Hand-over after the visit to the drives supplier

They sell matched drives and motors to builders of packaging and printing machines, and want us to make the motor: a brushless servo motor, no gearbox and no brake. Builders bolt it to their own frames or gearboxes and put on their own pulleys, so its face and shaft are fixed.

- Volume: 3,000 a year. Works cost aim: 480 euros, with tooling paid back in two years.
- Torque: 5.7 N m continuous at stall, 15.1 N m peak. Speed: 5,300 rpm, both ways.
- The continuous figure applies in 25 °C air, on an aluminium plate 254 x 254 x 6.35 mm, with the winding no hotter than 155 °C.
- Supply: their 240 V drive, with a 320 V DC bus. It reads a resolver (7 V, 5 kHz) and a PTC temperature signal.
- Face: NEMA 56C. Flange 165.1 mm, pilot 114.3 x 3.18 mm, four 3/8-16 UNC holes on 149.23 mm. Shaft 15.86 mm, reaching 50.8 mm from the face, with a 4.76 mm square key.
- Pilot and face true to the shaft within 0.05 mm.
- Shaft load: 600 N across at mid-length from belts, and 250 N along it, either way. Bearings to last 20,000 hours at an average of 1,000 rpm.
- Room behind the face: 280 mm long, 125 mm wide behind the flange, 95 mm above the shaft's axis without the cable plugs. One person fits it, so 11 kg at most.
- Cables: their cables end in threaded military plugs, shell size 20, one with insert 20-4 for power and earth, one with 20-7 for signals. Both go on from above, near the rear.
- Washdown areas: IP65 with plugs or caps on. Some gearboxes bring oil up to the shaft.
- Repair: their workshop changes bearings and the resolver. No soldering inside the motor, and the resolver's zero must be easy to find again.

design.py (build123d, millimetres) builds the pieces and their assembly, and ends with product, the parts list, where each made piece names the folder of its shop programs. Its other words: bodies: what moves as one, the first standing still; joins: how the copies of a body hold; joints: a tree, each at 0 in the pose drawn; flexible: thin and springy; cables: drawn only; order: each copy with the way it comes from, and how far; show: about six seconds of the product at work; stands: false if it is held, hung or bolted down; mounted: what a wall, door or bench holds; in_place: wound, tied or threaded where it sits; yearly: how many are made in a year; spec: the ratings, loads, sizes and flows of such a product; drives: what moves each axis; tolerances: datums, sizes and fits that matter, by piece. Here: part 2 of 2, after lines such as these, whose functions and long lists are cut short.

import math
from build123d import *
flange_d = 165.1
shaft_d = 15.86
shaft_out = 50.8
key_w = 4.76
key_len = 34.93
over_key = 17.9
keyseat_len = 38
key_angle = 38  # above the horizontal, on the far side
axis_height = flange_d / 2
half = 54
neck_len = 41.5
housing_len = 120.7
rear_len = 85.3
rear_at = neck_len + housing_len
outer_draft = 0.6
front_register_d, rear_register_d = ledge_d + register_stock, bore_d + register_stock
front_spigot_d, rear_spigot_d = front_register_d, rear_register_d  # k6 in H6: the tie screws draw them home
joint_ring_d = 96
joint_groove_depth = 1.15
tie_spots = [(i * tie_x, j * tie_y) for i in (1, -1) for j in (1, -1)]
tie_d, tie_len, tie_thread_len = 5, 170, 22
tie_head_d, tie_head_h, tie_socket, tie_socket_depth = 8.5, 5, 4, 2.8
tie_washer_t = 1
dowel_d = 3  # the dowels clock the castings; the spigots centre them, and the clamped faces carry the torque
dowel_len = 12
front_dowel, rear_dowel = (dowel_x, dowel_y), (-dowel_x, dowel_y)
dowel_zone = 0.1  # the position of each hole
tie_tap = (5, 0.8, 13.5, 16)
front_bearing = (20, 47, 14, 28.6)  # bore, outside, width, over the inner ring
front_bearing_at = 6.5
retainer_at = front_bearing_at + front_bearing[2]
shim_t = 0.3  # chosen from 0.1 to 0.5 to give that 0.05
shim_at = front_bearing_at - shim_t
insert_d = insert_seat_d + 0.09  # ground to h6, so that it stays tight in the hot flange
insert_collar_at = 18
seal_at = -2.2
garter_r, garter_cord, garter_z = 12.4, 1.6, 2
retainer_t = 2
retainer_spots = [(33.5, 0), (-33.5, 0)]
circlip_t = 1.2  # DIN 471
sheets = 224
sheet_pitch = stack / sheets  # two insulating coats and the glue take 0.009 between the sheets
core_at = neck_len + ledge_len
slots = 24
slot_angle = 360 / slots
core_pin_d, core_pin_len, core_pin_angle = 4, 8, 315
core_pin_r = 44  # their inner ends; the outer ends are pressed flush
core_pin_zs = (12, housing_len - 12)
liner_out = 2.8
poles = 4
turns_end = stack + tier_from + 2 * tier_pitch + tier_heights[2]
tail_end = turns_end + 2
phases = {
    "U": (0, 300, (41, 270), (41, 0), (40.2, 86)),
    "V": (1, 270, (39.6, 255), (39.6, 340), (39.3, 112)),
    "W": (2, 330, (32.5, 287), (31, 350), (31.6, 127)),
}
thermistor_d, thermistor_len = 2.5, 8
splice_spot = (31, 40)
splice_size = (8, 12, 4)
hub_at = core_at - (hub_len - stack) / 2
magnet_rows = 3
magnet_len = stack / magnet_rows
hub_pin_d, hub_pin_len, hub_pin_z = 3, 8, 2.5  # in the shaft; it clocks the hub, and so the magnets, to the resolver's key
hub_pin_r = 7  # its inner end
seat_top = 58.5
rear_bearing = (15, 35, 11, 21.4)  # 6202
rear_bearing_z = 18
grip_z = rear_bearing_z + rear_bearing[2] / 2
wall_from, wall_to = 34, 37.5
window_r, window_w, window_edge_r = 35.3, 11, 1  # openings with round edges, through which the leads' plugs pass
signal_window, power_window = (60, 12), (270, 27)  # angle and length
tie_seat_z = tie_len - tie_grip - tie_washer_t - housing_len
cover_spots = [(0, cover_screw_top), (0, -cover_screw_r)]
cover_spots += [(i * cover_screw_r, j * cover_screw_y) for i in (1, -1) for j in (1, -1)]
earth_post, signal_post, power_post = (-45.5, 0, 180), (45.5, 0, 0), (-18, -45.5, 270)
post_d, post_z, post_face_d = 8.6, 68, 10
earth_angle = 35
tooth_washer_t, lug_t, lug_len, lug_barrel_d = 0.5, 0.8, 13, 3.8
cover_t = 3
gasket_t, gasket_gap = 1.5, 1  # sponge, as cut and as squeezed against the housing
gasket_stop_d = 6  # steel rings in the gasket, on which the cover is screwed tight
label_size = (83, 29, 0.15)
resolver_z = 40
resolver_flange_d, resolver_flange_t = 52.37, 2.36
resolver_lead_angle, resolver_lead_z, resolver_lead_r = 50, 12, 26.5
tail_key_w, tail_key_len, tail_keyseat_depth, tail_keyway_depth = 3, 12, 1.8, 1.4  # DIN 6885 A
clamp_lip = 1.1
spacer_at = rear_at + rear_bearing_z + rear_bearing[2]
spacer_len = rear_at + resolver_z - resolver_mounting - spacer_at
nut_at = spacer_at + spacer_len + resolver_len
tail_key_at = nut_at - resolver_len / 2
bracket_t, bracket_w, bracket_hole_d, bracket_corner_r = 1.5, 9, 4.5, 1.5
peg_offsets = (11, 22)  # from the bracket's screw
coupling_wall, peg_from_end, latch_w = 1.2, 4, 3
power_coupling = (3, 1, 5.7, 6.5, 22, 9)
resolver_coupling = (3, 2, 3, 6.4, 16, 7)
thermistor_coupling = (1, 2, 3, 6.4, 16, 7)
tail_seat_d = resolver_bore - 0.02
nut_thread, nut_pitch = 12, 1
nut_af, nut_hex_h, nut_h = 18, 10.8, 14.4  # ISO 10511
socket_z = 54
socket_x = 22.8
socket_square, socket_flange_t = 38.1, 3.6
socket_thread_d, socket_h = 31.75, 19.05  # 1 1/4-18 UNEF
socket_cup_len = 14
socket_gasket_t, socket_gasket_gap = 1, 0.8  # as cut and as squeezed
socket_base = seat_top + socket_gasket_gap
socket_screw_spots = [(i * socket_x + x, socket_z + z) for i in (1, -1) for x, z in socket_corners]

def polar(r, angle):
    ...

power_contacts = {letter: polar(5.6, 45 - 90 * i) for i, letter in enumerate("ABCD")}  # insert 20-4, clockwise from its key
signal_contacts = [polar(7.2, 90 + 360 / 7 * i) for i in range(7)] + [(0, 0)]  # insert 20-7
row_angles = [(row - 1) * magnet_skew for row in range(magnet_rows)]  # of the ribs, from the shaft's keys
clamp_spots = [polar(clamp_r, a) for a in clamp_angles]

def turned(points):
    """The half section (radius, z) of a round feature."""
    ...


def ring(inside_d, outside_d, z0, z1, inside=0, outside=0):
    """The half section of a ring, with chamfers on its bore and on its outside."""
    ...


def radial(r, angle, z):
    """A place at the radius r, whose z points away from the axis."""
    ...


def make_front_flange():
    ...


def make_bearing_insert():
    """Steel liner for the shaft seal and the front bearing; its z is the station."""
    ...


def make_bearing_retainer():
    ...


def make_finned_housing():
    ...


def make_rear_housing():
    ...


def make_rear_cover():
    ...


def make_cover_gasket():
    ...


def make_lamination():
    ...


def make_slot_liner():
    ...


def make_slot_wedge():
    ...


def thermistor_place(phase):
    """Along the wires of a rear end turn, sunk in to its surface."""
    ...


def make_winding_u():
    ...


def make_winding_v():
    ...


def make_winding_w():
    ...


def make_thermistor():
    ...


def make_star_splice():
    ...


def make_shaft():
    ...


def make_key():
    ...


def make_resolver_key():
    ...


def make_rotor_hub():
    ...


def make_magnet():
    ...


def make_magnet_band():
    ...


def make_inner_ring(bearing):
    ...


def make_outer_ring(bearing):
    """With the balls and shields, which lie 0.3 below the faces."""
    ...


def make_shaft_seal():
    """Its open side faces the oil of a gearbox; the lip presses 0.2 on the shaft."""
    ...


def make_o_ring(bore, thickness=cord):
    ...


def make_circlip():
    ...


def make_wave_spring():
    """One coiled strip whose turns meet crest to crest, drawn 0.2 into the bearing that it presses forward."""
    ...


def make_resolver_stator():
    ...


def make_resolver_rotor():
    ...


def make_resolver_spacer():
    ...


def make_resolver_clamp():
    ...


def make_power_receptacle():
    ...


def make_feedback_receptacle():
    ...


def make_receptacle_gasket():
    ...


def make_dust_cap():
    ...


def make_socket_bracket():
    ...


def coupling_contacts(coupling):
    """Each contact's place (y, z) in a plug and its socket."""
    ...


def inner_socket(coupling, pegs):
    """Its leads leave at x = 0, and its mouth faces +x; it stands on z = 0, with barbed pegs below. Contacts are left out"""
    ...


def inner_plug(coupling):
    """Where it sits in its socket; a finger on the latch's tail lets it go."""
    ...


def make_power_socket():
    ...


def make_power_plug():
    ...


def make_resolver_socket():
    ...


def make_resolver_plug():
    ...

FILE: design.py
def make_thermistor_socket():
    return inner_socket(thermistor_coupling, [0])


def make_thermistor_plug():
    return inner_plug(thermistor_coupling)


def make_earth_lug():
    with BuildPart() as lug:
        with BuildSketch():
            Circle(4)
            Rectangle(lug_len, lug_barrel_d - 1, align=(Align.MIN, Align.CENTER))
            Circle(4.3 / 2, mode=Mode.SUBTRACT)
        extrude(amount=lug_t)
        with Locations((lug_len - 3, 0, lug_barrel_d / 2 + 0.1)):
            Cylinder(lug_barrel_d / 2, 6, rotation=(0, 90, 0))
    return lug.part


def make_toothed_washer():
    with BuildPart() as washer:
        with BuildSketch():
            Circle(4)
            Circle(4.3 / 2, mode=Mode.SUBTRACT)
            with PolarLocations(4, 8):
                Rectangle(1.8, 1.2, mode=Mode.SUBTRACT)
        extrude(amount=tooth_washer_t)
    return washer.part


def make_label():
    with BuildPart() as label:
        with BuildSketch():
            RectangleRounded(*label_size[:2], 2.5)
        extrude(amount=label_size[2])
    return label.part


# ---------------------------------------------------------------- screws and pins

def screw(d, length, head, drive_af=0, drive_depth=0, cross=0):
    """head: its outline (radius, z), from the shank to the top."""
    top = head[-1][1]
    with BuildPart() as body:
        revolve(turned([(0, -length), (0.38 * d, -length), (d / 2, 0.12 * d - length), *head, (0, top)]), Axis.Z)
        with BuildSketch(Plane.XY.offset(top)):
            if cross:
                Rectangle(cross, cross / 4)
                Rectangle(cross / 4, cross)
            else:
                RegularPolygon(drive_af / 2, 6, major_radius=False)
        extrude(amount=-drive_depth, mode=Mode.SUBTRACT)
    return body.part


def make_pan_screw(d, length, head_d, head_h):
    r = head_d / 2
    head = [(d / 2, 0), (r, 0), (r, 0.45 * head_h), (0.86 * r, 0.78 * head_h), (0.58 * r, head_h)]
    return screw(d, length, head, drive_depth=0.6 * head_h, cross=0.52 * head_d)


def make_tie_screw():
    """M5 with the head of ISO 4762, longer than it is sold."""
    r = tie_head_d / 2
    return screw(tie_d, tie_len, [(tie_d / 2, 0), (r, 0), (r, tie_head_h - 0.5), (r - 0.4, tie_head_h)], tie_socket, tie_socket_depth)


def make_retainer_screw():
    return screw(5, 10, [(2.5, 0), (4.75, 0), (4.75, 0.4), (4.25, 1.1), (3.25, 2.05), (1.9, 2.75)], 3, 1.6)


def make_cover_screw():
    return screw(3, 10, [(1.5, -1.86), (3.36, 0)], 2, 1.3)


def make_washer(bore, outside, thickness):
    with BuildPart() as washer:
        revolve(ring(bore, outside, 0, thickness), Axis.Z)
    return washer.part


def make_dowel(d=dowel_d, length=dowel_len):
    with BuildPart() as dowel:
        revolve(ring(0, d, 0, length, outside=d / 10), Axis.Z)
    return dowel.part


def make_resolver_nut():
    with BuildPart() as nut:
        with BuildSketch():
            RegularPolygon(nut_af / 2, 6, major_radius=False)
        extrude(amount=nut_hex_h)
        revolve(ring(nut_thread, nut_af + 3, 0, nut_hex_h, outside=1.5), Axis.Z, mode=Mode.INTERSECT)
        revolve(ring(nut_thread, nut_af - 1.1, nut_hex_h - 2, nut_h, outside=1.2), Axis.Z)  # collar with the nylon ring
    return nut.part


# ---------------------------------------------------------------- places

MOTOR = Plane((0, 0, axis_height), x_dir=(-1, 0, 0), z_dir=(0, 1, 0)).location


def at(station, x=0, y=0, turn=0):
    return MOTOR * Pos(x, y, station) * Rot(0, 0, turn)


def on_box(x, y, z=socket_z):
    """Upright on the connector box, at the height y above the axis."""
    return at(rear_at + z, x, y) * Rot(-90, 0, 0)


def lead(d, finish, *points):
    """A wire through points (x, y, station, direction)."""
    through = [["frame", [-x, station, axis_height + y], [-u, w, v]] for x, y, station, (u, v, w) in points]
    return {"d": d, "finish": finish, "through": through}


BACK, UP = (0, 0, 1), (0, 1, 0)


def bracket_place(post_spot):
    x, y, way = post_spot
    return Location((x, y, rear_at + post_z), way + 180)


def socket_place(post_spot, offset):
    return bracket_place(post_spot) * Pos(offset, 0, bracket_t) * Rot(0, 0, -90) * Pos(-peg_from_end)


power_place = socket_place(power_post, sum(peg_offsets) / 2)
resolver_place, thermistor_socket_place = (socket_place(signal_post, offset) for offset in peg_offsets)


def pole(place, coupling, number, plug=False):
    """Where a wire runs into a plug, or out of its socket."""
    length, depth = coupling[4:]
    spot = place * Pos((2 * length - depth) * plug, *coupling_contacts(coupling)[number])
    return *spot.position, tuple(-spot.x_axis.direction)


def cup(x, contact):
    return x + contact[0], socket_base - socket_cup_len, rear_at + socket_z - contact[1], UP


def through_window(angle, side):
    """Straight through an opening of the bearing wall, so far beside its middle."""
    x, y = (a + b for a, b in zip(polar(window_r, angle), polar(side, angle + 90)))
    return [(x, y, rear_at + z, BACK) for z in (wall_from - 2, wall_to + 2)]


def phase_lead(phase, finish, number):
    end = pole(power_place, power_coupling, number, plug=True)
    return lead(2.2, finish, (*polar(*phases[phase][2]), core_at + tail_end, BACK), *through_window(power_window[0], 4.5 * (number - 1)),
                (end[0] + 9, end[1] - 1.5 * number, end[2] - 10, BACK), end)


def power_pigtail(phase, finish, number, lift):
    """Round the resolver's side to the receptacle; the lift takes it over its neighbours."""
    start, end = pole(power_place, power_coupling, number), cup(-socket_x, power_contacts[power_pins[phase]])
    side = start[0] - 14 + 3 * number
    return lead(2.2, finish, start, (side, start[1] + 14 - 3 * number, start[2], UP), (side, 8, start[2] + lift, UP), end)


def star_lead(phase, finish, offset):
    r, angle = phases[phase][3]
    splice = Location((*polar(*splice_spot), 0), (0, 0, splice_spot[1])) * Pos(offset, -splice_size[1] / 2)
    over = (splice_spot[0] + offset + r) / 2, angle + (splice_spot[1] - angle) % 360 / 2 - 5
    return lead(1.8, finish, (*polar(r, angle), core_at + tail_end, (*polar(1, angle + 90), 0.6)),
                (*polar(*over), core_at + tail_end + 2.5, (*polar(1, over[1] + 95), 0)),
                (splice.position.X, splice.position.Y, core_at + turns_end + splice_size[2] / 2, (*polar(1, splice_spot[1] + 90), 0)))


def bead_wire(phase, wire, way=1):
    """One of a thermistor's two wires, from the bead until it is clear of the end turns."""
    spot = (thermistor_place(phase) * Pos(0, 2.2 + 1.1 * wire, thermistor_d / 2)).position
    return [(spot.X, spot.Y, core_at + z, (0, 0, way)) for z in (spot.Z, tail_end)][::way]


def thermistor_link(first, second):
    """In a half circle from one bead to the next."""
    out, back = bead_wire(first, 1), bead_wire(second, 0, -1)
    start, end = Vector(*out[-1][:3]), Vector(*back[0][:3])
    crest = (start + end) / 2 + Vector(BACK) * (end - start).length / 2
    return lead(1, "white plastic", *out, (*crest, tuple((end - start).normalized())), *back)


def thermistor_lead(phase, number):
    end = pole(thermistor_socket_place, thermistor_coupling, number, plug=True)
    return lead(1, "white plastic", *bead_wire(phase, number), *through_window(signal_window[0], 3 * number - 1.5),
                (end[0] - 3, end[1] + 7 + 2 * number, end[2] - 9, BACK), end)


def resolver_lead(finish, number):
    """With a loop that lets the stator be turned 10 degrees either way."""
    end = pole(resolver_place, resolver_coupling, number, plug=True)
    row, column = divmod(number, resolver_coupling[0])
    start = Location((*polar(resolver_lead_r, resolver_lead_angle), 0), (0, 0, resolver_lead_angle)) * Pos(0, 2 * (column - 1))
    return lead(1, finish, (start.position.X, start.position.Y, rear_at + resolver_z + resolver_lead_z + 1 - 2 * row, (*polar(1, resolver_lead_angle), 0)),
                (end[0] - 2, end[1] + 8 + 2 * row, end[2] - 8, BACK), end)


def signal_pigtail(finish, place, coupling, number, contact):
    """Back over its own plug to the receptacle."""
    start, end = pole(place, coupling, number), cup(socket_x, signal_contacts[contact])
    row = number // coupling[0]
    over = rear_at + rear_len - 1 - 1.5 * row
    bend = (over - start[2]) / 2
    return lead(1, finish, start, (start[0], start[1] - bend, over - bend, BACK), (start[0], start[1], over, UP), (start[0], 26, over, UP),
                ((start[0] + end[0]) / 2, 38 - 2 * row, rear_at + post_z, (0, 0, -1)), end)


def earth_lead():
    x, y = polar(lug_len, earth_angle)
    return lead(2.2, "green plastic",
                (earth_post[0] + x, y, rear_at + post_z + tooth_washer_t + lug_barrel_d / 2, (*polar(1, earth_angle), 0)),
                (-socket_x - 5, 22, rear_at + socket_z + 5, (0, 0.7, -0.7)), cup(-socket_x, power_contacts[power_pins["earth"]]))


if __name__ == "__main__":
    lamination, liner, wedge, magnet = make_lamination(), make_slot_liner(), make_slot_wedge(), make_magnet()
    dowel, joint_ring, tie_screw, tie_washer = make_dowel(), make_o_ring(joint_ring_d), make_tie_screw(), make_washer(5.2, 9, tie_washer_t)
    retainer_screw, cover_screw, clamp = make_retainer_screw(), make_cover_screw(), make_resolver_clamp()
    clamp_screw, socket_screw = make_pan_screw(3, 10, 5.6, 2.4), make_pan_screw(2.5, 8, 5, 2.1)
    core_pin, bead, gasket_stop = make_dowel(core_pin_d, core_pin_len), make_thermistor(), make_washer(3.1, gasket_stop_d, gasket_gap)
    bracket, post_screw = make_socket_bracket(), make_pan_screw(4, 8, 8, 3.1)
    socket_gasket, cap = make_receptacle_gasket(), make_dust_cap()
    slot_angles = [slot_angle * (i + 0.5) for i in range(slots)]
    north = [(core_at + row * magnet_len, key_angle + row_angles[row] + 180 / poles + turn) for row in range(magnet_rows) for turn in (0, 180)]
    ring_z = joint_groove_depth / 2
    lip_at = rear_at + resolver_z + resolver_flange_t
    lug_at = rear_at + post_z + tooth_washer_t
    cover_at = rear_at + rear_len + gasket_gap
    side_of_rear = at(rear_at, -half) * Rot(0, -90 - outer_draft, 0)

    assembly = Compound(children=[
        at(0) * make_front_flange(),  # Front flange-1
        at(0) * make_bearing_insert(),  # Bearing insert-1
        at(shim_at) * make_washer(37, front_bearing[1] - 0.1, shim_t),  # Bearing shim-1
        at(front_bearing_at) * make_outer_ring(front_bearing),  # Front bearing outer ring-1
        at(front_bearing_at) * make_inner_ring(front_bearing),  # Front bearing inner ring-1
        at(retainer_at) * make_bearing_retainer(),  # Bearing retainer-1
        *[at(retainer_at + retainer_t, *spot) * retainer_screw for spot in retainer_spots],  # Retainer screw
        at(seal_at) * make_shaft_seal(),  # Shaft seal-1
        at(seal_at + garter_z) * make_o_ring(2 * garter_r - garter_cord, garter_cord),  # Garter spring-1
        at(neck_len) * make_finned_housing(),  # Finned housing-1
        *[at(station - dowel_len / 2, *spot) * dowel for station, spot in ((neck_len, front_dowel), (rear_at, rear_dowel))],  # Dowel
        *[at(station) * joint_ring for station in (neck_len - ring_z, rear_at + ring_z)],  # Joint O-ring
        *[at(core_at + i * sheet_pitch) * lamination for i in range(sheets)],  # Lamination
        *[at(neck_len) * radial(core_pin_r, core_pin_angle, z) * core_pin for z in core_pin_zs],  # Stator pin
        *[at(core_at - liner_out, turn=a) * liner for a in slot_angles],  # Slot liner
        *[at(core_at - liner_out, turn=a) * wedge for a in slot_angles],  # Slot wedge
        at(core_at) * make_winding_u(),  # Winding U-1
        at(core_at) * make_winding_v(),  # Winding V-1
        at(core_at) * make_winding_w(),  # Winding W-1
        *[at(core_at) * thermistor_place(phase) * bead for phase in phases],  # Thermistor
        at(core_at + turns_end, *polar(*splice_spot), splice_spot[1]) * make_star_splice(),  # Star splice-1
        at(0, turn=key_angle) * make_shaft(),  # Shaft-1
        at(keyseat_len - key_len / 2 - shaft_out) * radial(over_key - key_w - shaft_d / 2, key_angle, 0) * make_key(),  # Key-1
        at(hub_at + hub_pin_z) * radial(hub_pin_r, key_angle, 0) * make_dowel(hub_pin_d, hub_pin_len),  # Hub pin-1
        at(tail_key_at) * radial(tail_seat_d / 2 - tail_keyseat_depth, key_angle, 0) * make_resolver_key(),  # Resolver key-1
        at(front_bearing_at - circlip_t) * make_circlip(),  # Circlip-1
        at(hub_at, turn=key_angle) * make_rotor_hub(),  # Rotor hub-1
        *[at(station, turn=a) * magnet for station, a in north],  # North magnet
        *[at(station, turn=a + 360 / poles) * magnet for station, a in north],  # South magnet
        at(core_at) * make_magnet_band(),  # Magnet band-1
        at(rear_at) * make_rear_housing(),  # Rear housing-1
        at(rear_at + rear_bearing_z) * make_outer_ring(rear_bearing),  # Rear bearing outer ring-1
        at(rear_at + rear_bearing_z) * make_inner_ring(rear_bearing),  # Rear bearing inner ring-1
        at(rear_at + grip_z) * make_o_ring(rear_bearing[1] - 0.5),  # Bearing O-ring-1
        at(rear_at + wall_from) * Rot(180, 0, 0) * make_wave_spring(),  # Wave spring-1
        *[at(rear_at + tie_seat_z, *spot) * tie_washer for spot in tie_spots],  # Tie washer
        *[at(rear_at + tie_seat_z + tie_washer_t, *spot) * tie_screw for spot in tie_spots],  # Tie screw
        at(spacer_at) * make_resolver_spacer(),  # Resolver spacer-1
        at(spacer_at + spacer_len, turn=key_angle) * make_resolver_rotor(),  # Resolver rotor-1
        at(nut_at) * make_resolver_nut(),  # Resolver nut-1
        at(rear_at + resolver_z) * make_resolver_stator(),  # Resolver stator-1
        *[at(lip_at, *spot) * clamp for spot in clamp_spots],  # Resolver clamp
        *[at(lip_at + clamp_lip, *spot) * clamp_screw for spot in clamp_spots],  # Clamp screw
        at(rear_at + post_z, *earth_post[:2]) * make_toothed_washer(),  # Toothed washer-1
        at(lug_at, *earth_post[:2], earth_angle) * make_earth_lug(),  # Earth lug-1
        at(lug_at + lug_t, *earth_post[:2]) * post_screw,  # Earth screw-1
        *[MOTOR * bracket_place(spot) * bracket for spot in (signal_post, power_post)],  # Socket bracket
        *[MOTOR * bracket_place(spot) * Pos(0, 0, bracket_t) * post_screw for spot in (signal_post, power_post)],  # Bracket screw
        MOTOR * power_place * make_power_socket(),  # Power socket-1
        MOTOR * power_place * make_power_plug(),  # Power plug-1
        MOTOR * resolver_place * make_resolver_socket(),  # Resolver socket-1
        MOTOR * resolver_place * make_resolver_plug(),  # Resolver plug-1
        MOTOR * thermistor_socket_place * make_thermistor_socket(),  # Thermistor socket-1
        MOTOR * thermistor_socket_place * make_thermistor_plug(),  # Thermistor plug-1
        *[on_box(x, seat_top - (socket_gasket_t - socket_gasket_gap) / 2) * socket_gasket for x in (-socket_x, socket_x)],  # Receptacle gasket
        on_box(-socket_x, socket_base) * make_power_receptacle(),  # Power receptacle-1
        on_box(socket_x, socket_base) * make_feedback_receptacle(),  # Feedback receptacle-1
        *[on_box(x, socket_base + socket_flange_t, z) * socket_screw for x, z in socket_screw_spots],  # Receptacle screw
        *[on_box(x, socket_base + socket_flange_t + socket_h) * cap for x in (-socket_x, socket_x)],  # Dust cap
        at(cover_at - gasket_t) * make_cover_gasket(),  # Cover gasket-1
        *[at(rear_at + rear_len, *spot) * gasket_stop for spot in cover_spots],  # Gasket stop
        at(cover_at) * make_rear_cover(),  # Rear cover-1
        *[at(cover_at + cover_t - 0.04, *spot) * cover_screw for spot in cover_spots],  # Cover screw
        side_of_rear * Pos(rear_len / 2, -2) * make_label(),  # Label-1
    ])


def copies(name, count):
    return [f"{name}-{i + 1}" for i in range(count)]


def put(names, way=(0, 1, 0), travel=40):
    return {"put": [names] if isinstance(names, str) else names, "from": list(way), "travel": travel}


def outward(angle, length=1):
    """Away from the shaft, at an angle of the round pieces' own."""
    x, y = polar(length, angle)
    return [-x, 0, y]


def phase_in(slot):
    """The winding that lies in a slot: each phase takes the two slots beside each of its gaps."""
    return next(f"Winding {phase}-1" for phase, (_, gap, *_) in phases.items() if (slot + 1 - gap / slot_angle) % (slots / poles) < 2)


FRONT, ABOVE = (0, -1, 0), (0, 0, 1)
laminations, liners, wedges = copies("Lamination", sheets), copies("Slot liner", slots), copies("Slot wedge", slots)
magnets = copies("North magnet", 2 * magnet_rows) + copies("South magnet", 2 * magnet_rows)
magnet_angles = [key_angle + row_angles[row] + 180 / poles + turn + pole for pole in (0, 360 / poles) for row in range(magnet_rows) for turn in (0, 180)]
windings, thermistors = [f"Winding {phase}-1" for phase in phases], copies("Thermistor", len(phases))
black = "#2a2a2c paint"
wire = {"bought": "enamelled copper magnet wire 0.71 mm, class H, one phase of the motor winding, 240 V 10.6 A", "material": "copper", "finish": "copper", "grams": 260}
arc_magnet = {"material": "samarium cobalt", "grams": 29}
resolver = "frameless resolver size 21, single speed, 7 V 5 kHz"
nylon = {"material": "PA6", "finish": "#e9e4d4 plastic"}
couplings = ("Power", "Resolver", "Thermistor")
phase_colours = {"V": "black plastic", "U": "brown plastic", "W": "grey plastic"}
power_pins = {"U": "A", "V": "B", "W": "C", "earth": "D"}
# R1 red and white, R2 yellow and white, S1, S3, S2, S4, each with its contact in the receptacle
resolver_colours = {"#e08080 plastic": 5, "#f0e8a0 plastic": 7, "red plastic": 2, "black plastic": 4, "yellow plastic": 3, "blue plastic": 6}
shaft_seal = "radial shaft seal 20x47x7 FKM with garter spring"

product = {
    "name": "Brushless servo motor R45H with NEMA 56C face and resolver",
    "yearly": 3000,
    "pieces": {
        "Front flange": {"folder": "front_flange", "material": "aluminium A356", "finish": "aluminium"},
        "Bearing insert": {"folder": "bearing_insert", "material": "structural steel S355", "finish": "blackened steel"},
        "Bearing retainer": {"folder": "bearing_retainer", "material": "mild steel S235", "finish": "zinc steel"},
        "Finned housing": {"folder": "finned_housing", "material": "aluminium 6063-T6", "finish": black},
        "Rear housing": {"folder": "rear_housing", "material": "aluminium A356", "finish": black},
        "Rear cover": {"folder": "rear_cover", "material": "aluminium 5052-H32", "finish": black},
        "Cover gasket": {"folder": "cover_gasket", "material": "foam", "finish": "black rubber"},
        # Insulated on both sides
        "Lamination": {"folder": "lamination", "material": "electrical steel M400-50A", "finish": "steel"},
        # Liner and wedge are pinched to go in, and spring open in the slot.
        "Slot liner": {"folder": "slot_liner", "material": "PPSU", "finish": "#e8dfc0 plastic", "flexible": True},
        "Slot wedge": {"folder": "slot_wedge", "material": "PPSU", "finish": "#e8dfc0 plastic", "flexible": True},
        "Socket bracket": {"folder": "socket_bracket", "material": "mild steel S235", "finish": "zinc steel"},
        "Shaft": {"folder": "shaft", "material": "steel C45", "finish": "steel"},
        "Rotor hub": {"folder": "rotor_hub", "material": "steel C45", "finish": "steel"},
        "Resolver spacer": {"folder": "resolver_spacer", "material": "free-cutting steel 11SMnPb30", "finish": "zinc steel"},
        "Resolver clamp": {"folder": "resolver_clamp", "material": "free-cutting steel 11SMnPb30", "finish": "zinc steel"},
        # Only the wire and the cord are bought: the maker winds the coils, and winds and cures the magnet band
        "Winding U": wire,
        "Winding V": wire,
        "Winding W": wire,
        "Thermistor": {"bought": "PTC thermistor 155 C, DIN 44082, sleeved bead", "finish": "white plastic", "grams": 0.1},
        "Star splice": {"bought": "insulated closed-end crimp splice, 6 mm2, in a silicone-glass sleeve, 180 C", "finish": "blue plastic", "grams": 2},
        "North magnet": {"bought": "Sm2Co17 arc magnet 42 x 35 x 38, 78 degrees, north outside", "finish": "nickel", **arc_magnet},
        "South magnet": {"bought": "Sm2Co17 arc magnet 42 x 35 x 38, 78 degrees, south outside", "finish": "nickel", **arc_magnet},
        "Magnet band": {"bought": "aramid cord (roving), wound wet in epoxy resin", "material": "aramid cord", "finish": "#c9a227 plastic", "grams": 10},
        "Key": {"bought": "parallel key 3/16 x 3/16 x 1 3/8 inch", "material": "steel", "finish": "steel", "grams": 6},
        "Resolver key": {"bought": "parallel key DIN 6885 A 3x3x12", "material": "steel", "finish": "steel", "grams": 0.8},
        "Stator pin": {"bought": "ISO2338 4x8"},
        "Hub pin": {"bought": "ISO2338 3x8"},
        "Bearing shim": {"bought": "shim ring DIN 988 37x47x0.3", "material": "steel", "finish": "steel", "grams": 1.5},
        "Gasket stop": {"bought": "shim ring DIN 988 3x6x1", "material": "stainless steel 304", "finish": "steel", "grams": 0.2},
        "Circlip": {"bought": "circlip DIN 471 20x1.2", "material": "spring steel", "finish": "blackened steel", "grams": 1.3, "flexible": True},
        "Front bearing outer ring": {"bought": "BEARING 6204"},
        "Front bearing inner ring": {"bought": "BEARING 6204"},
        "Rear bearing outer ring": {"bought": "BEARING 6202"},
        "Rear bearing inner ring": {"bought": "BEARING 6202"},
        "Wave spring": {"bought": "crest-to-crest wave spring 34.5 x 28.1 x 0.5, 3 turns of 3.5 waves, free height 7.8, 120 N at 5",
                        "material": "spring steel", "finish": "blackened steel", "grams": 3.6, "flexible": True},
        "Shaft seal": {"bought": shaft_seal, "material": "rubber FKM", "finish": "#4a342c rubber", "grams": 14},
        "Garter spring": {"bought": shaft_seal, "material": "stainless steel 304", "finish": "steel", "grams": 0.5},
        "Joint O-ring": {"bought": "ORING 96x1.5", "material": "rubber FKM"},
        "Bearing O-ring": {"bought": "ORING 34.5x1.5", "material": "rubber FKM"},
        "Dowel": {"bought": "ISO2338 3x12"},
        "Tie screw": {"folder": "tie_screw", "material": "bolt steel 23MnB4", "finish": "zinc steel",
                      "threads": [{"male": True, "d": tie_d, "pitch": tie_tap[1], "from": [0, 0, tie_thread_len - tie_len], "to": [0, 0, -tie_len]}]},
        "Tie washer": {"bought": "copper sealing washer DIN 7603 A 5x9x1", "material": "copper", "finish": "copper", "grams": 0.4},
        "Retainer screw": {"bought": "ISO7380 M5x10"},
        "Resolver stator": {"bought": resolver, "material": "steel", "finish": "steel", "grams": 185},
        "Resolver rotor": {"bought": resolver, "material": "steel", "finish": "copper", "grams": 95},
        "Resolver nut": {"bought": "ISO10511 M12x1"},
        "Clamp screw": {"bought": "ISO7045 M3x10"},
        "Power receptacle": {"bought": "receptacle connector MS3102E20-4P, 4 contacts, 500 V 23 A", "finish": "#2f3028 paint", "grams": 45},
        "Feedback receptacle": {"bought": "receptacle connector MS3102E20-7P, 8 contacts, 13 A", "finish": "#2f3028 paint", "grams": 45},
        "Receptacle gasket": {"bought": "flange gasket for MS3102 shell 20, 1 mm", "material": "rubber CR", "finish": "black rubber", "grams": 1},
        "Receptacle screw": {"bought": "ISO7045 M2.5x8", "finish": "zinc steel"},
        "Dust cap": {"bought": "push-on dust cap for 1 1/4-18 thread", "material": "LDPE", "finish": "#c8352e plastic", "grams": 2.5},
        "Earth lug": {"bought": "ring terminal M4, 2.5 mm2, tinned copper", "material": "copper", "finish": "tin", "grams": 1},
        "Toothed washer": {"bought": "toothed lock washer DIN 6797 A 4.3", "material": "spring steel", "finish": "zinc steel", "grams": 0.1},
        "Earth screw": {"bought": "ISO7045 M4x8"},
        "Bracket screw": {"bought": "ISO7045 M4x8"},
        "Power plug": {"bought": "keyed latching connector plug, 3 crimp contacts, pitch 5.7, 600 V 30 A, 125 C", "grams": 4, **nylon},
        "Power socket": {"bought": "keyed connector socket with snap pegs, 3 crimp contacts, pitch 5.7, 600 V 30 A, 125 C", "grams": 4, **nylon},
        "Resolver plug": {"bought": "keyed latching connector plug, 6 crimp contacts, pitch 3, 5 A, 125 C", "grams": 1.2, **nylon},
        "Resolver socket": {"bought": "keyed connector socket with snap peg and keel, 6 crimp contacts, pitch 3, 5 A, 125 C", "grams": 1.5, **nylon},
        "Thermistor plug": {"bought": "keyed latching connector plug, 2 crimp contacts, pitch 3, 5 A, 125 C", "grams": 0.5, **nylon},
        "Thermistor socket": {"bought": "keyed connector socket with snap peg and keel, 2 crimp contacts, pitch 3, 5 A, 125 C", "grams": 0.7, **nylon},
        "Cover screw": {"bought": "ISO10642 M3x10"},
        "Label": {"bought": "self-adhesive polyester label 83 x 29", "material": "PET", "finish": "#f3eedc plastic", "grams": 0.4},
    },
    "bodies": {
        "frame": ["Front flange-1"],
        "rotor": ["Shaft-1", "Key-1", "Hub pin-1", "Resolver key-1", "Circlip-1", "Rotor hub-1", *magnets, "Magnet band-1", "Front bearing inner ring-1",
                  "Rear bearing inner ring-1", "Resolver spacer-1", "Resolver rotor-1", "Resolver nut-1"],
    },

    # Every screw but the earth screw, which has its toothed washer, goes in with medium thread locker
    "joins": [
        ["Bearing insert-1", "Front flange-1", "press"],
        ["Shaft seal-1", "Bearing insert-1", "press"],
        ["Dowel-1", "Front flange-1", "press"],
        ["Dowel-2", "Rear housing-1", "press"],
        # The sheets are wetted with adhesive as they are stacked on a mandrel, then pressed and baked
        *[[a, b, "glue"] for a, b in zip(laminations, laminations[1:])],
        *[[sheet, "Finned housing-1", "press"] for sheet in (laminations[9], laminations[sheets // 2], laminations[-1])],
        [laminations[0], "Finned housing-1", "glue"],
        # The same epoxy seals the pins, and fills their play in the notch
        *[[name, "Finned housing-1", "press"] for name in copies("Stator pin", 2)],
        *[[name, laminations[0], "glue"] for name in liners],
        *[[paper, phase_in(slot), "glue"] for slot in range(slots) for paper in (liners[slot], wedges[slot])],
        *[[bead, coils, "glue"] for bead, coils in zip(thermistors, windings)],
        ["Star splice-1", "Winding W-1", "glue"],
        ["Rotor hub-1", "Shaft-1", "press"],
        *[[name, other, "glue"] for name in magnets for other in ("Rotor hub-1", "Magnet band-1")],
        ["Front bearing inner ring-1", "Shaft-1", "press"],
        ["Rear bearing inner ring-1", "Shaft-1", "press"],
        # The squeezed O-ring keeps the race from turning, but lets it slide as the shaft warms
        ["Bearing O-ring-1", "Rear bearing outer ring-1", "press"],
        *[[name, "Shaft-1", "press"] for name in ("Key-1", "Hub pin-1", "Resolver key-1")],
        *[[f"{name} socket-1", f"Socket bracket-{n}", "snap"] for name, n in zip(couplings, (2, 1, 1))],
        *[[f"{name} plug-1", f"{name} socket-1", "snap"] for name in couplings],
        # The gasket is self-adhesive, so it and its stops come off with the cover
        ["Cover gasket-1", "Rear cover-1", "glue"],
        *[[name, "Cover gasket-1", "press"] for name in copies("Gasket stop", 6)],
        ["Dust cap-1", "Power receptacle-1", "press"],
        ["Dust cap-2", "Feedback receptacle-1", "press"],
        ["Label-1", "Rear housing-1", "glue"],
    ],
    "joints": [{"name": "shaft", "type": "hinge", "on": "frame", "moves": "rotor", "at": [0, front_bearing_at, axis_height], "axis": [0, 1, 0]}],
    "drives": [{"joint": "shaft", "by": ["Winding U-1", "North magnet-1"], "rated": 5.7, "peak": 15.1, "speed": 5300 * 6, "brake": False}],
    # Supply, all from the drive in its cabinet, which also limits the current and cuts it on a stop:
    #   Phases U, V, W: 320 V DC bus, 10.6 A at stall, 28 A for seconds; power receptacle A, B, C; 14 AWG through the power plug to the windings, joined in star.
    #   Earth: power receptacle D; 14 AWG, through no plug, to the lug on the rear housing; on through the bare joint faces and the screws.
    #   Resolver: 7 V at 5 kHz, 50 mA, on R1 and R2; cosine on S1 and S3, sine on S2 and S4; six feedback contacts, 26 AWG through the resolver plug.
    #   Thermistors, one in each phase, in series: the drive's PTC input, 2.5 V at 1 mA; two feedback contacts, 26 AWG through the thermistor plug.
    #   Every lead that lies on the winding is insulated with PTFE, for 200 C.
    # Heat: about 180 W at stall, through the core and the closed, finned frame to the air and the mounting plate.
    "cables": [
        *[phase_lead(phase, finish, i) for i, (phase, finish) in enumerate(phase_colours.items())],
        *[power_pigtail(phase, phase_colours[phase], i, lift) for i, (phase, lift) in enumerate(zip(phase_colours, (9, 2, 4)))],
        *[star_lead(phase, phase_colours[phase], offset) for phase, offset in zip(phases, (2.4, 0, -2.4))],
        earth_lead(),
        thermistor_lead("U", 0),
        thermistor_link("U", "V"),
        thermistor_link("V", "W"),
        thermistor_lead("W", 1),
        *[signal_pigtail("white plastic", thermistor_socket_place, thermistor_coupling, i, i) for i in range(2)],
        *[resolver_lead(finish, i) for i, finish in enumerate(resolver_colours)],
        *[signal_pigtail(finish, resolver_place, resolver_coupling, i, contact) for i, (finish, contact) in enumerate(resolver_colours.items())],
    ],
    # All soldering and crimping is done on the bench: stator and resolver come with their plugs, the receptacles with their pigtails.
    "order": [
        {"put": ["Finned housing-1"]},
        put(copies("Stator pin", 2), outward(core_pin_angle), 15),
        {"group": "stator", "steps": [
            {"put": laminations[:1]},
            *[put(sheet, travel=5) for sheet in laminations[1:]],
            put(liners, travel=125),
            *[step for coils, bead in zip(windings, thermistors) for step in ({"put": [coils], "in_place": "wound"}, put(bead, travel=15))],
            put(wedges, travel=140),
            put("Star splice-1", travel=10),
        ]},
        # With the housing at 200 C, the stator slides down the pins onto the ledge
        put("@stator", travel=145),
        # After the cure the registers are turned, on a mandrel in the stator's bore, and the leads' contacts are pushed into their two plugs
        {"group": "front end", "steps": [
            {"put": ["Front flange-1"]},
            put(["Bearing insert-1", "Dowel-1", "Joint O-ring-1"], travel=50),
            # Here the insert is bored to size, with the flange held by its face and pilot
            put("Bearing shim-1"),
            put(["Front bearing outer ring-1", "Front bearing inner ring-1"]),
            put("Bearing retainer-1"),
            put(copies("Retainer screw", 2)),
            {"group": "rotor", "steps": [
                {"put": ["Shaft-1"]},
                put("Hub pin-1", outward(key_angle), 15),
                put("Rotor hub-1", travel=200),
                *[put(name, outward(a), 20) for name, a in zip(magnets, magnet_angles)],
                {"put": ["Magnet band-1"], "in_place": "wound"},
                put(["Rear bearing outer ring-1", "Rear bearing inner ring-1"], travel=55),
            ]},
            put("@rotor", travel=100),
            put("Circlip-1", FRONT, 60),
        ]},
        put("@front end", FRONT, 210),
        {"group": "rear end", "steps": [
            {"put": ["Rear housing-1"]},
            put("Wave spring-1", FRONT),
            put(["Bearing O-ring-1", "Joint O-ring-2", "Dowel-2"], FRONT),
        ]},
        # The stator's two plugs pass through the bearing wall as it comes on
        put("@rear end", travel=85),
        put(copies("Tie washer", 4), travel=60),
        put(copies("Tie screw", 4), travel=220),
        put("Resolver spacer-1", travel=60),
        {"put": ["Resolver key-1"], "path": [outward(key_angle, 10), [0, 60, 0]]},
        put("Resolver rotor-1", travel=60),
        put("Resolver nut-1"),
        put("Resolver stator-1", travel=60),
        put(copies("Resolver clamp", 3), travel=50),
        put(copies("Clamp screw", 3), travel=60),
        put(copies("Socket bracket", 2)),
        put(copies("Bracket screw", 2)),
        # The pigtails' sockets and the earth lug go in through the ports, ahead of their receptacles
        put(copies("Receptacle gasket", 2), ABOVE),
        put(["Power receptacle-1", "Feedback receptacle-1"], ABOVE),
        put(copies("Receptacle screw", 8), ABOVE),
        put("Toothed washer-1"),
        put("Earth lug-1"),
        put("Earth screw-1"),
        put([f"{name} socket-1" for name in couplings]),
        {"put": ["Power plug-1"], "path": [outward(0, 11), [0, 40, 0]]},
        {"put": ["Resolver plug-1", "Thermistor plug-1"], "path": [outward(90, 9), [0, 40, 0]]},
        # Phasing: pin and key have set the resolver's rotor to the magnets. Direct current from U to V holds the shaft,
        # the resolver's stator is turned the last few degrees to the null of its sine, and its clamps are tightened.
        {"group": "cover", "steps": [
            {"put": ["Rear cover-1"]},
            put("Cover gasket-1", FRONT),
            put(copies("Gasket stop", 6), FRONT),
        ]},
        put("@cover"),
        put(copies("Cover screw", 6)),
        put(["Shaft seal-1", "Garter spring-1"], FRONT, 60),
        put("Key-1", outward(key_angle), 15),
        put("Label-1", (1, 0, 0), 10),
        put(copies("Dust cap", 2), ABOVE),
    ],
    "show": [{"move": {"shaft": 90}, "seconds": 0.8}, {"move": {"shaft": 270}, "seconds": 1}, {"move": {"shaft": -90}, "seconds": 1.4},
             {"move": {"shaft": 1080}, "seconds": 2.8, "steady": True}],
    # The face runs true to the shaft within 0.05 only if both housing joints are close
    "tolerances": {
        "Front flange": {"features": [{"at": [front_spigot_d / 2, 0, neck_len + 1], "size": "k6"}, {"at": [*front_dowel, neck_len - 3], "position": dowel_zone}]},
        "Bearing insert": {"features": [{"at": [insert_d / 2, 0, insert_collar_at / 2], "size": "h6"}]},
        "Finned housing": {"features": [{"at": [front_register_d / 2, 0, 1], "size": "H6"}, {"at": [rear_register_d / 2, 0, housing_len - 1], "size": "H6"},
                                        {"at": [*front_dowel, 3], "position": dowel_zone}, {"at": [*rear_dowel, housing_len - 3], "position": dowel_zone}]},
        "Rear housing": {"features": [{"at": [rear_spigot_d / 2, 0, -1], "size": "k6"}, {"at": [*rear_dowel, 3], "position": dowel_zone}]},
    },
    "stands": False,
    "mounted": ["Front flange-1"],
    "spec": {
        "size": [flange_d, shaft_out + rear_at + rear_len + gasket_gap + cover_t, None],
        "grams": 9500,  # an estimate
        "volts": 240,
        "ip": 65,
        "mates": [["Front flange-1", "PCD 149.23"]],
        "loads": [{"joint": "shaft", "newton_metres": 15.1},
                  {"on": "Shaft-1", "newtons": 600, "way": [0, 0, -1], "at": [0, -shaft_out / 2, axis_height]},
                  {"on": "Shaft-1", "newtons": 250, "way": [0, 1, 0], "at": [0, -shaft_out, axis_height]}],
    },
}
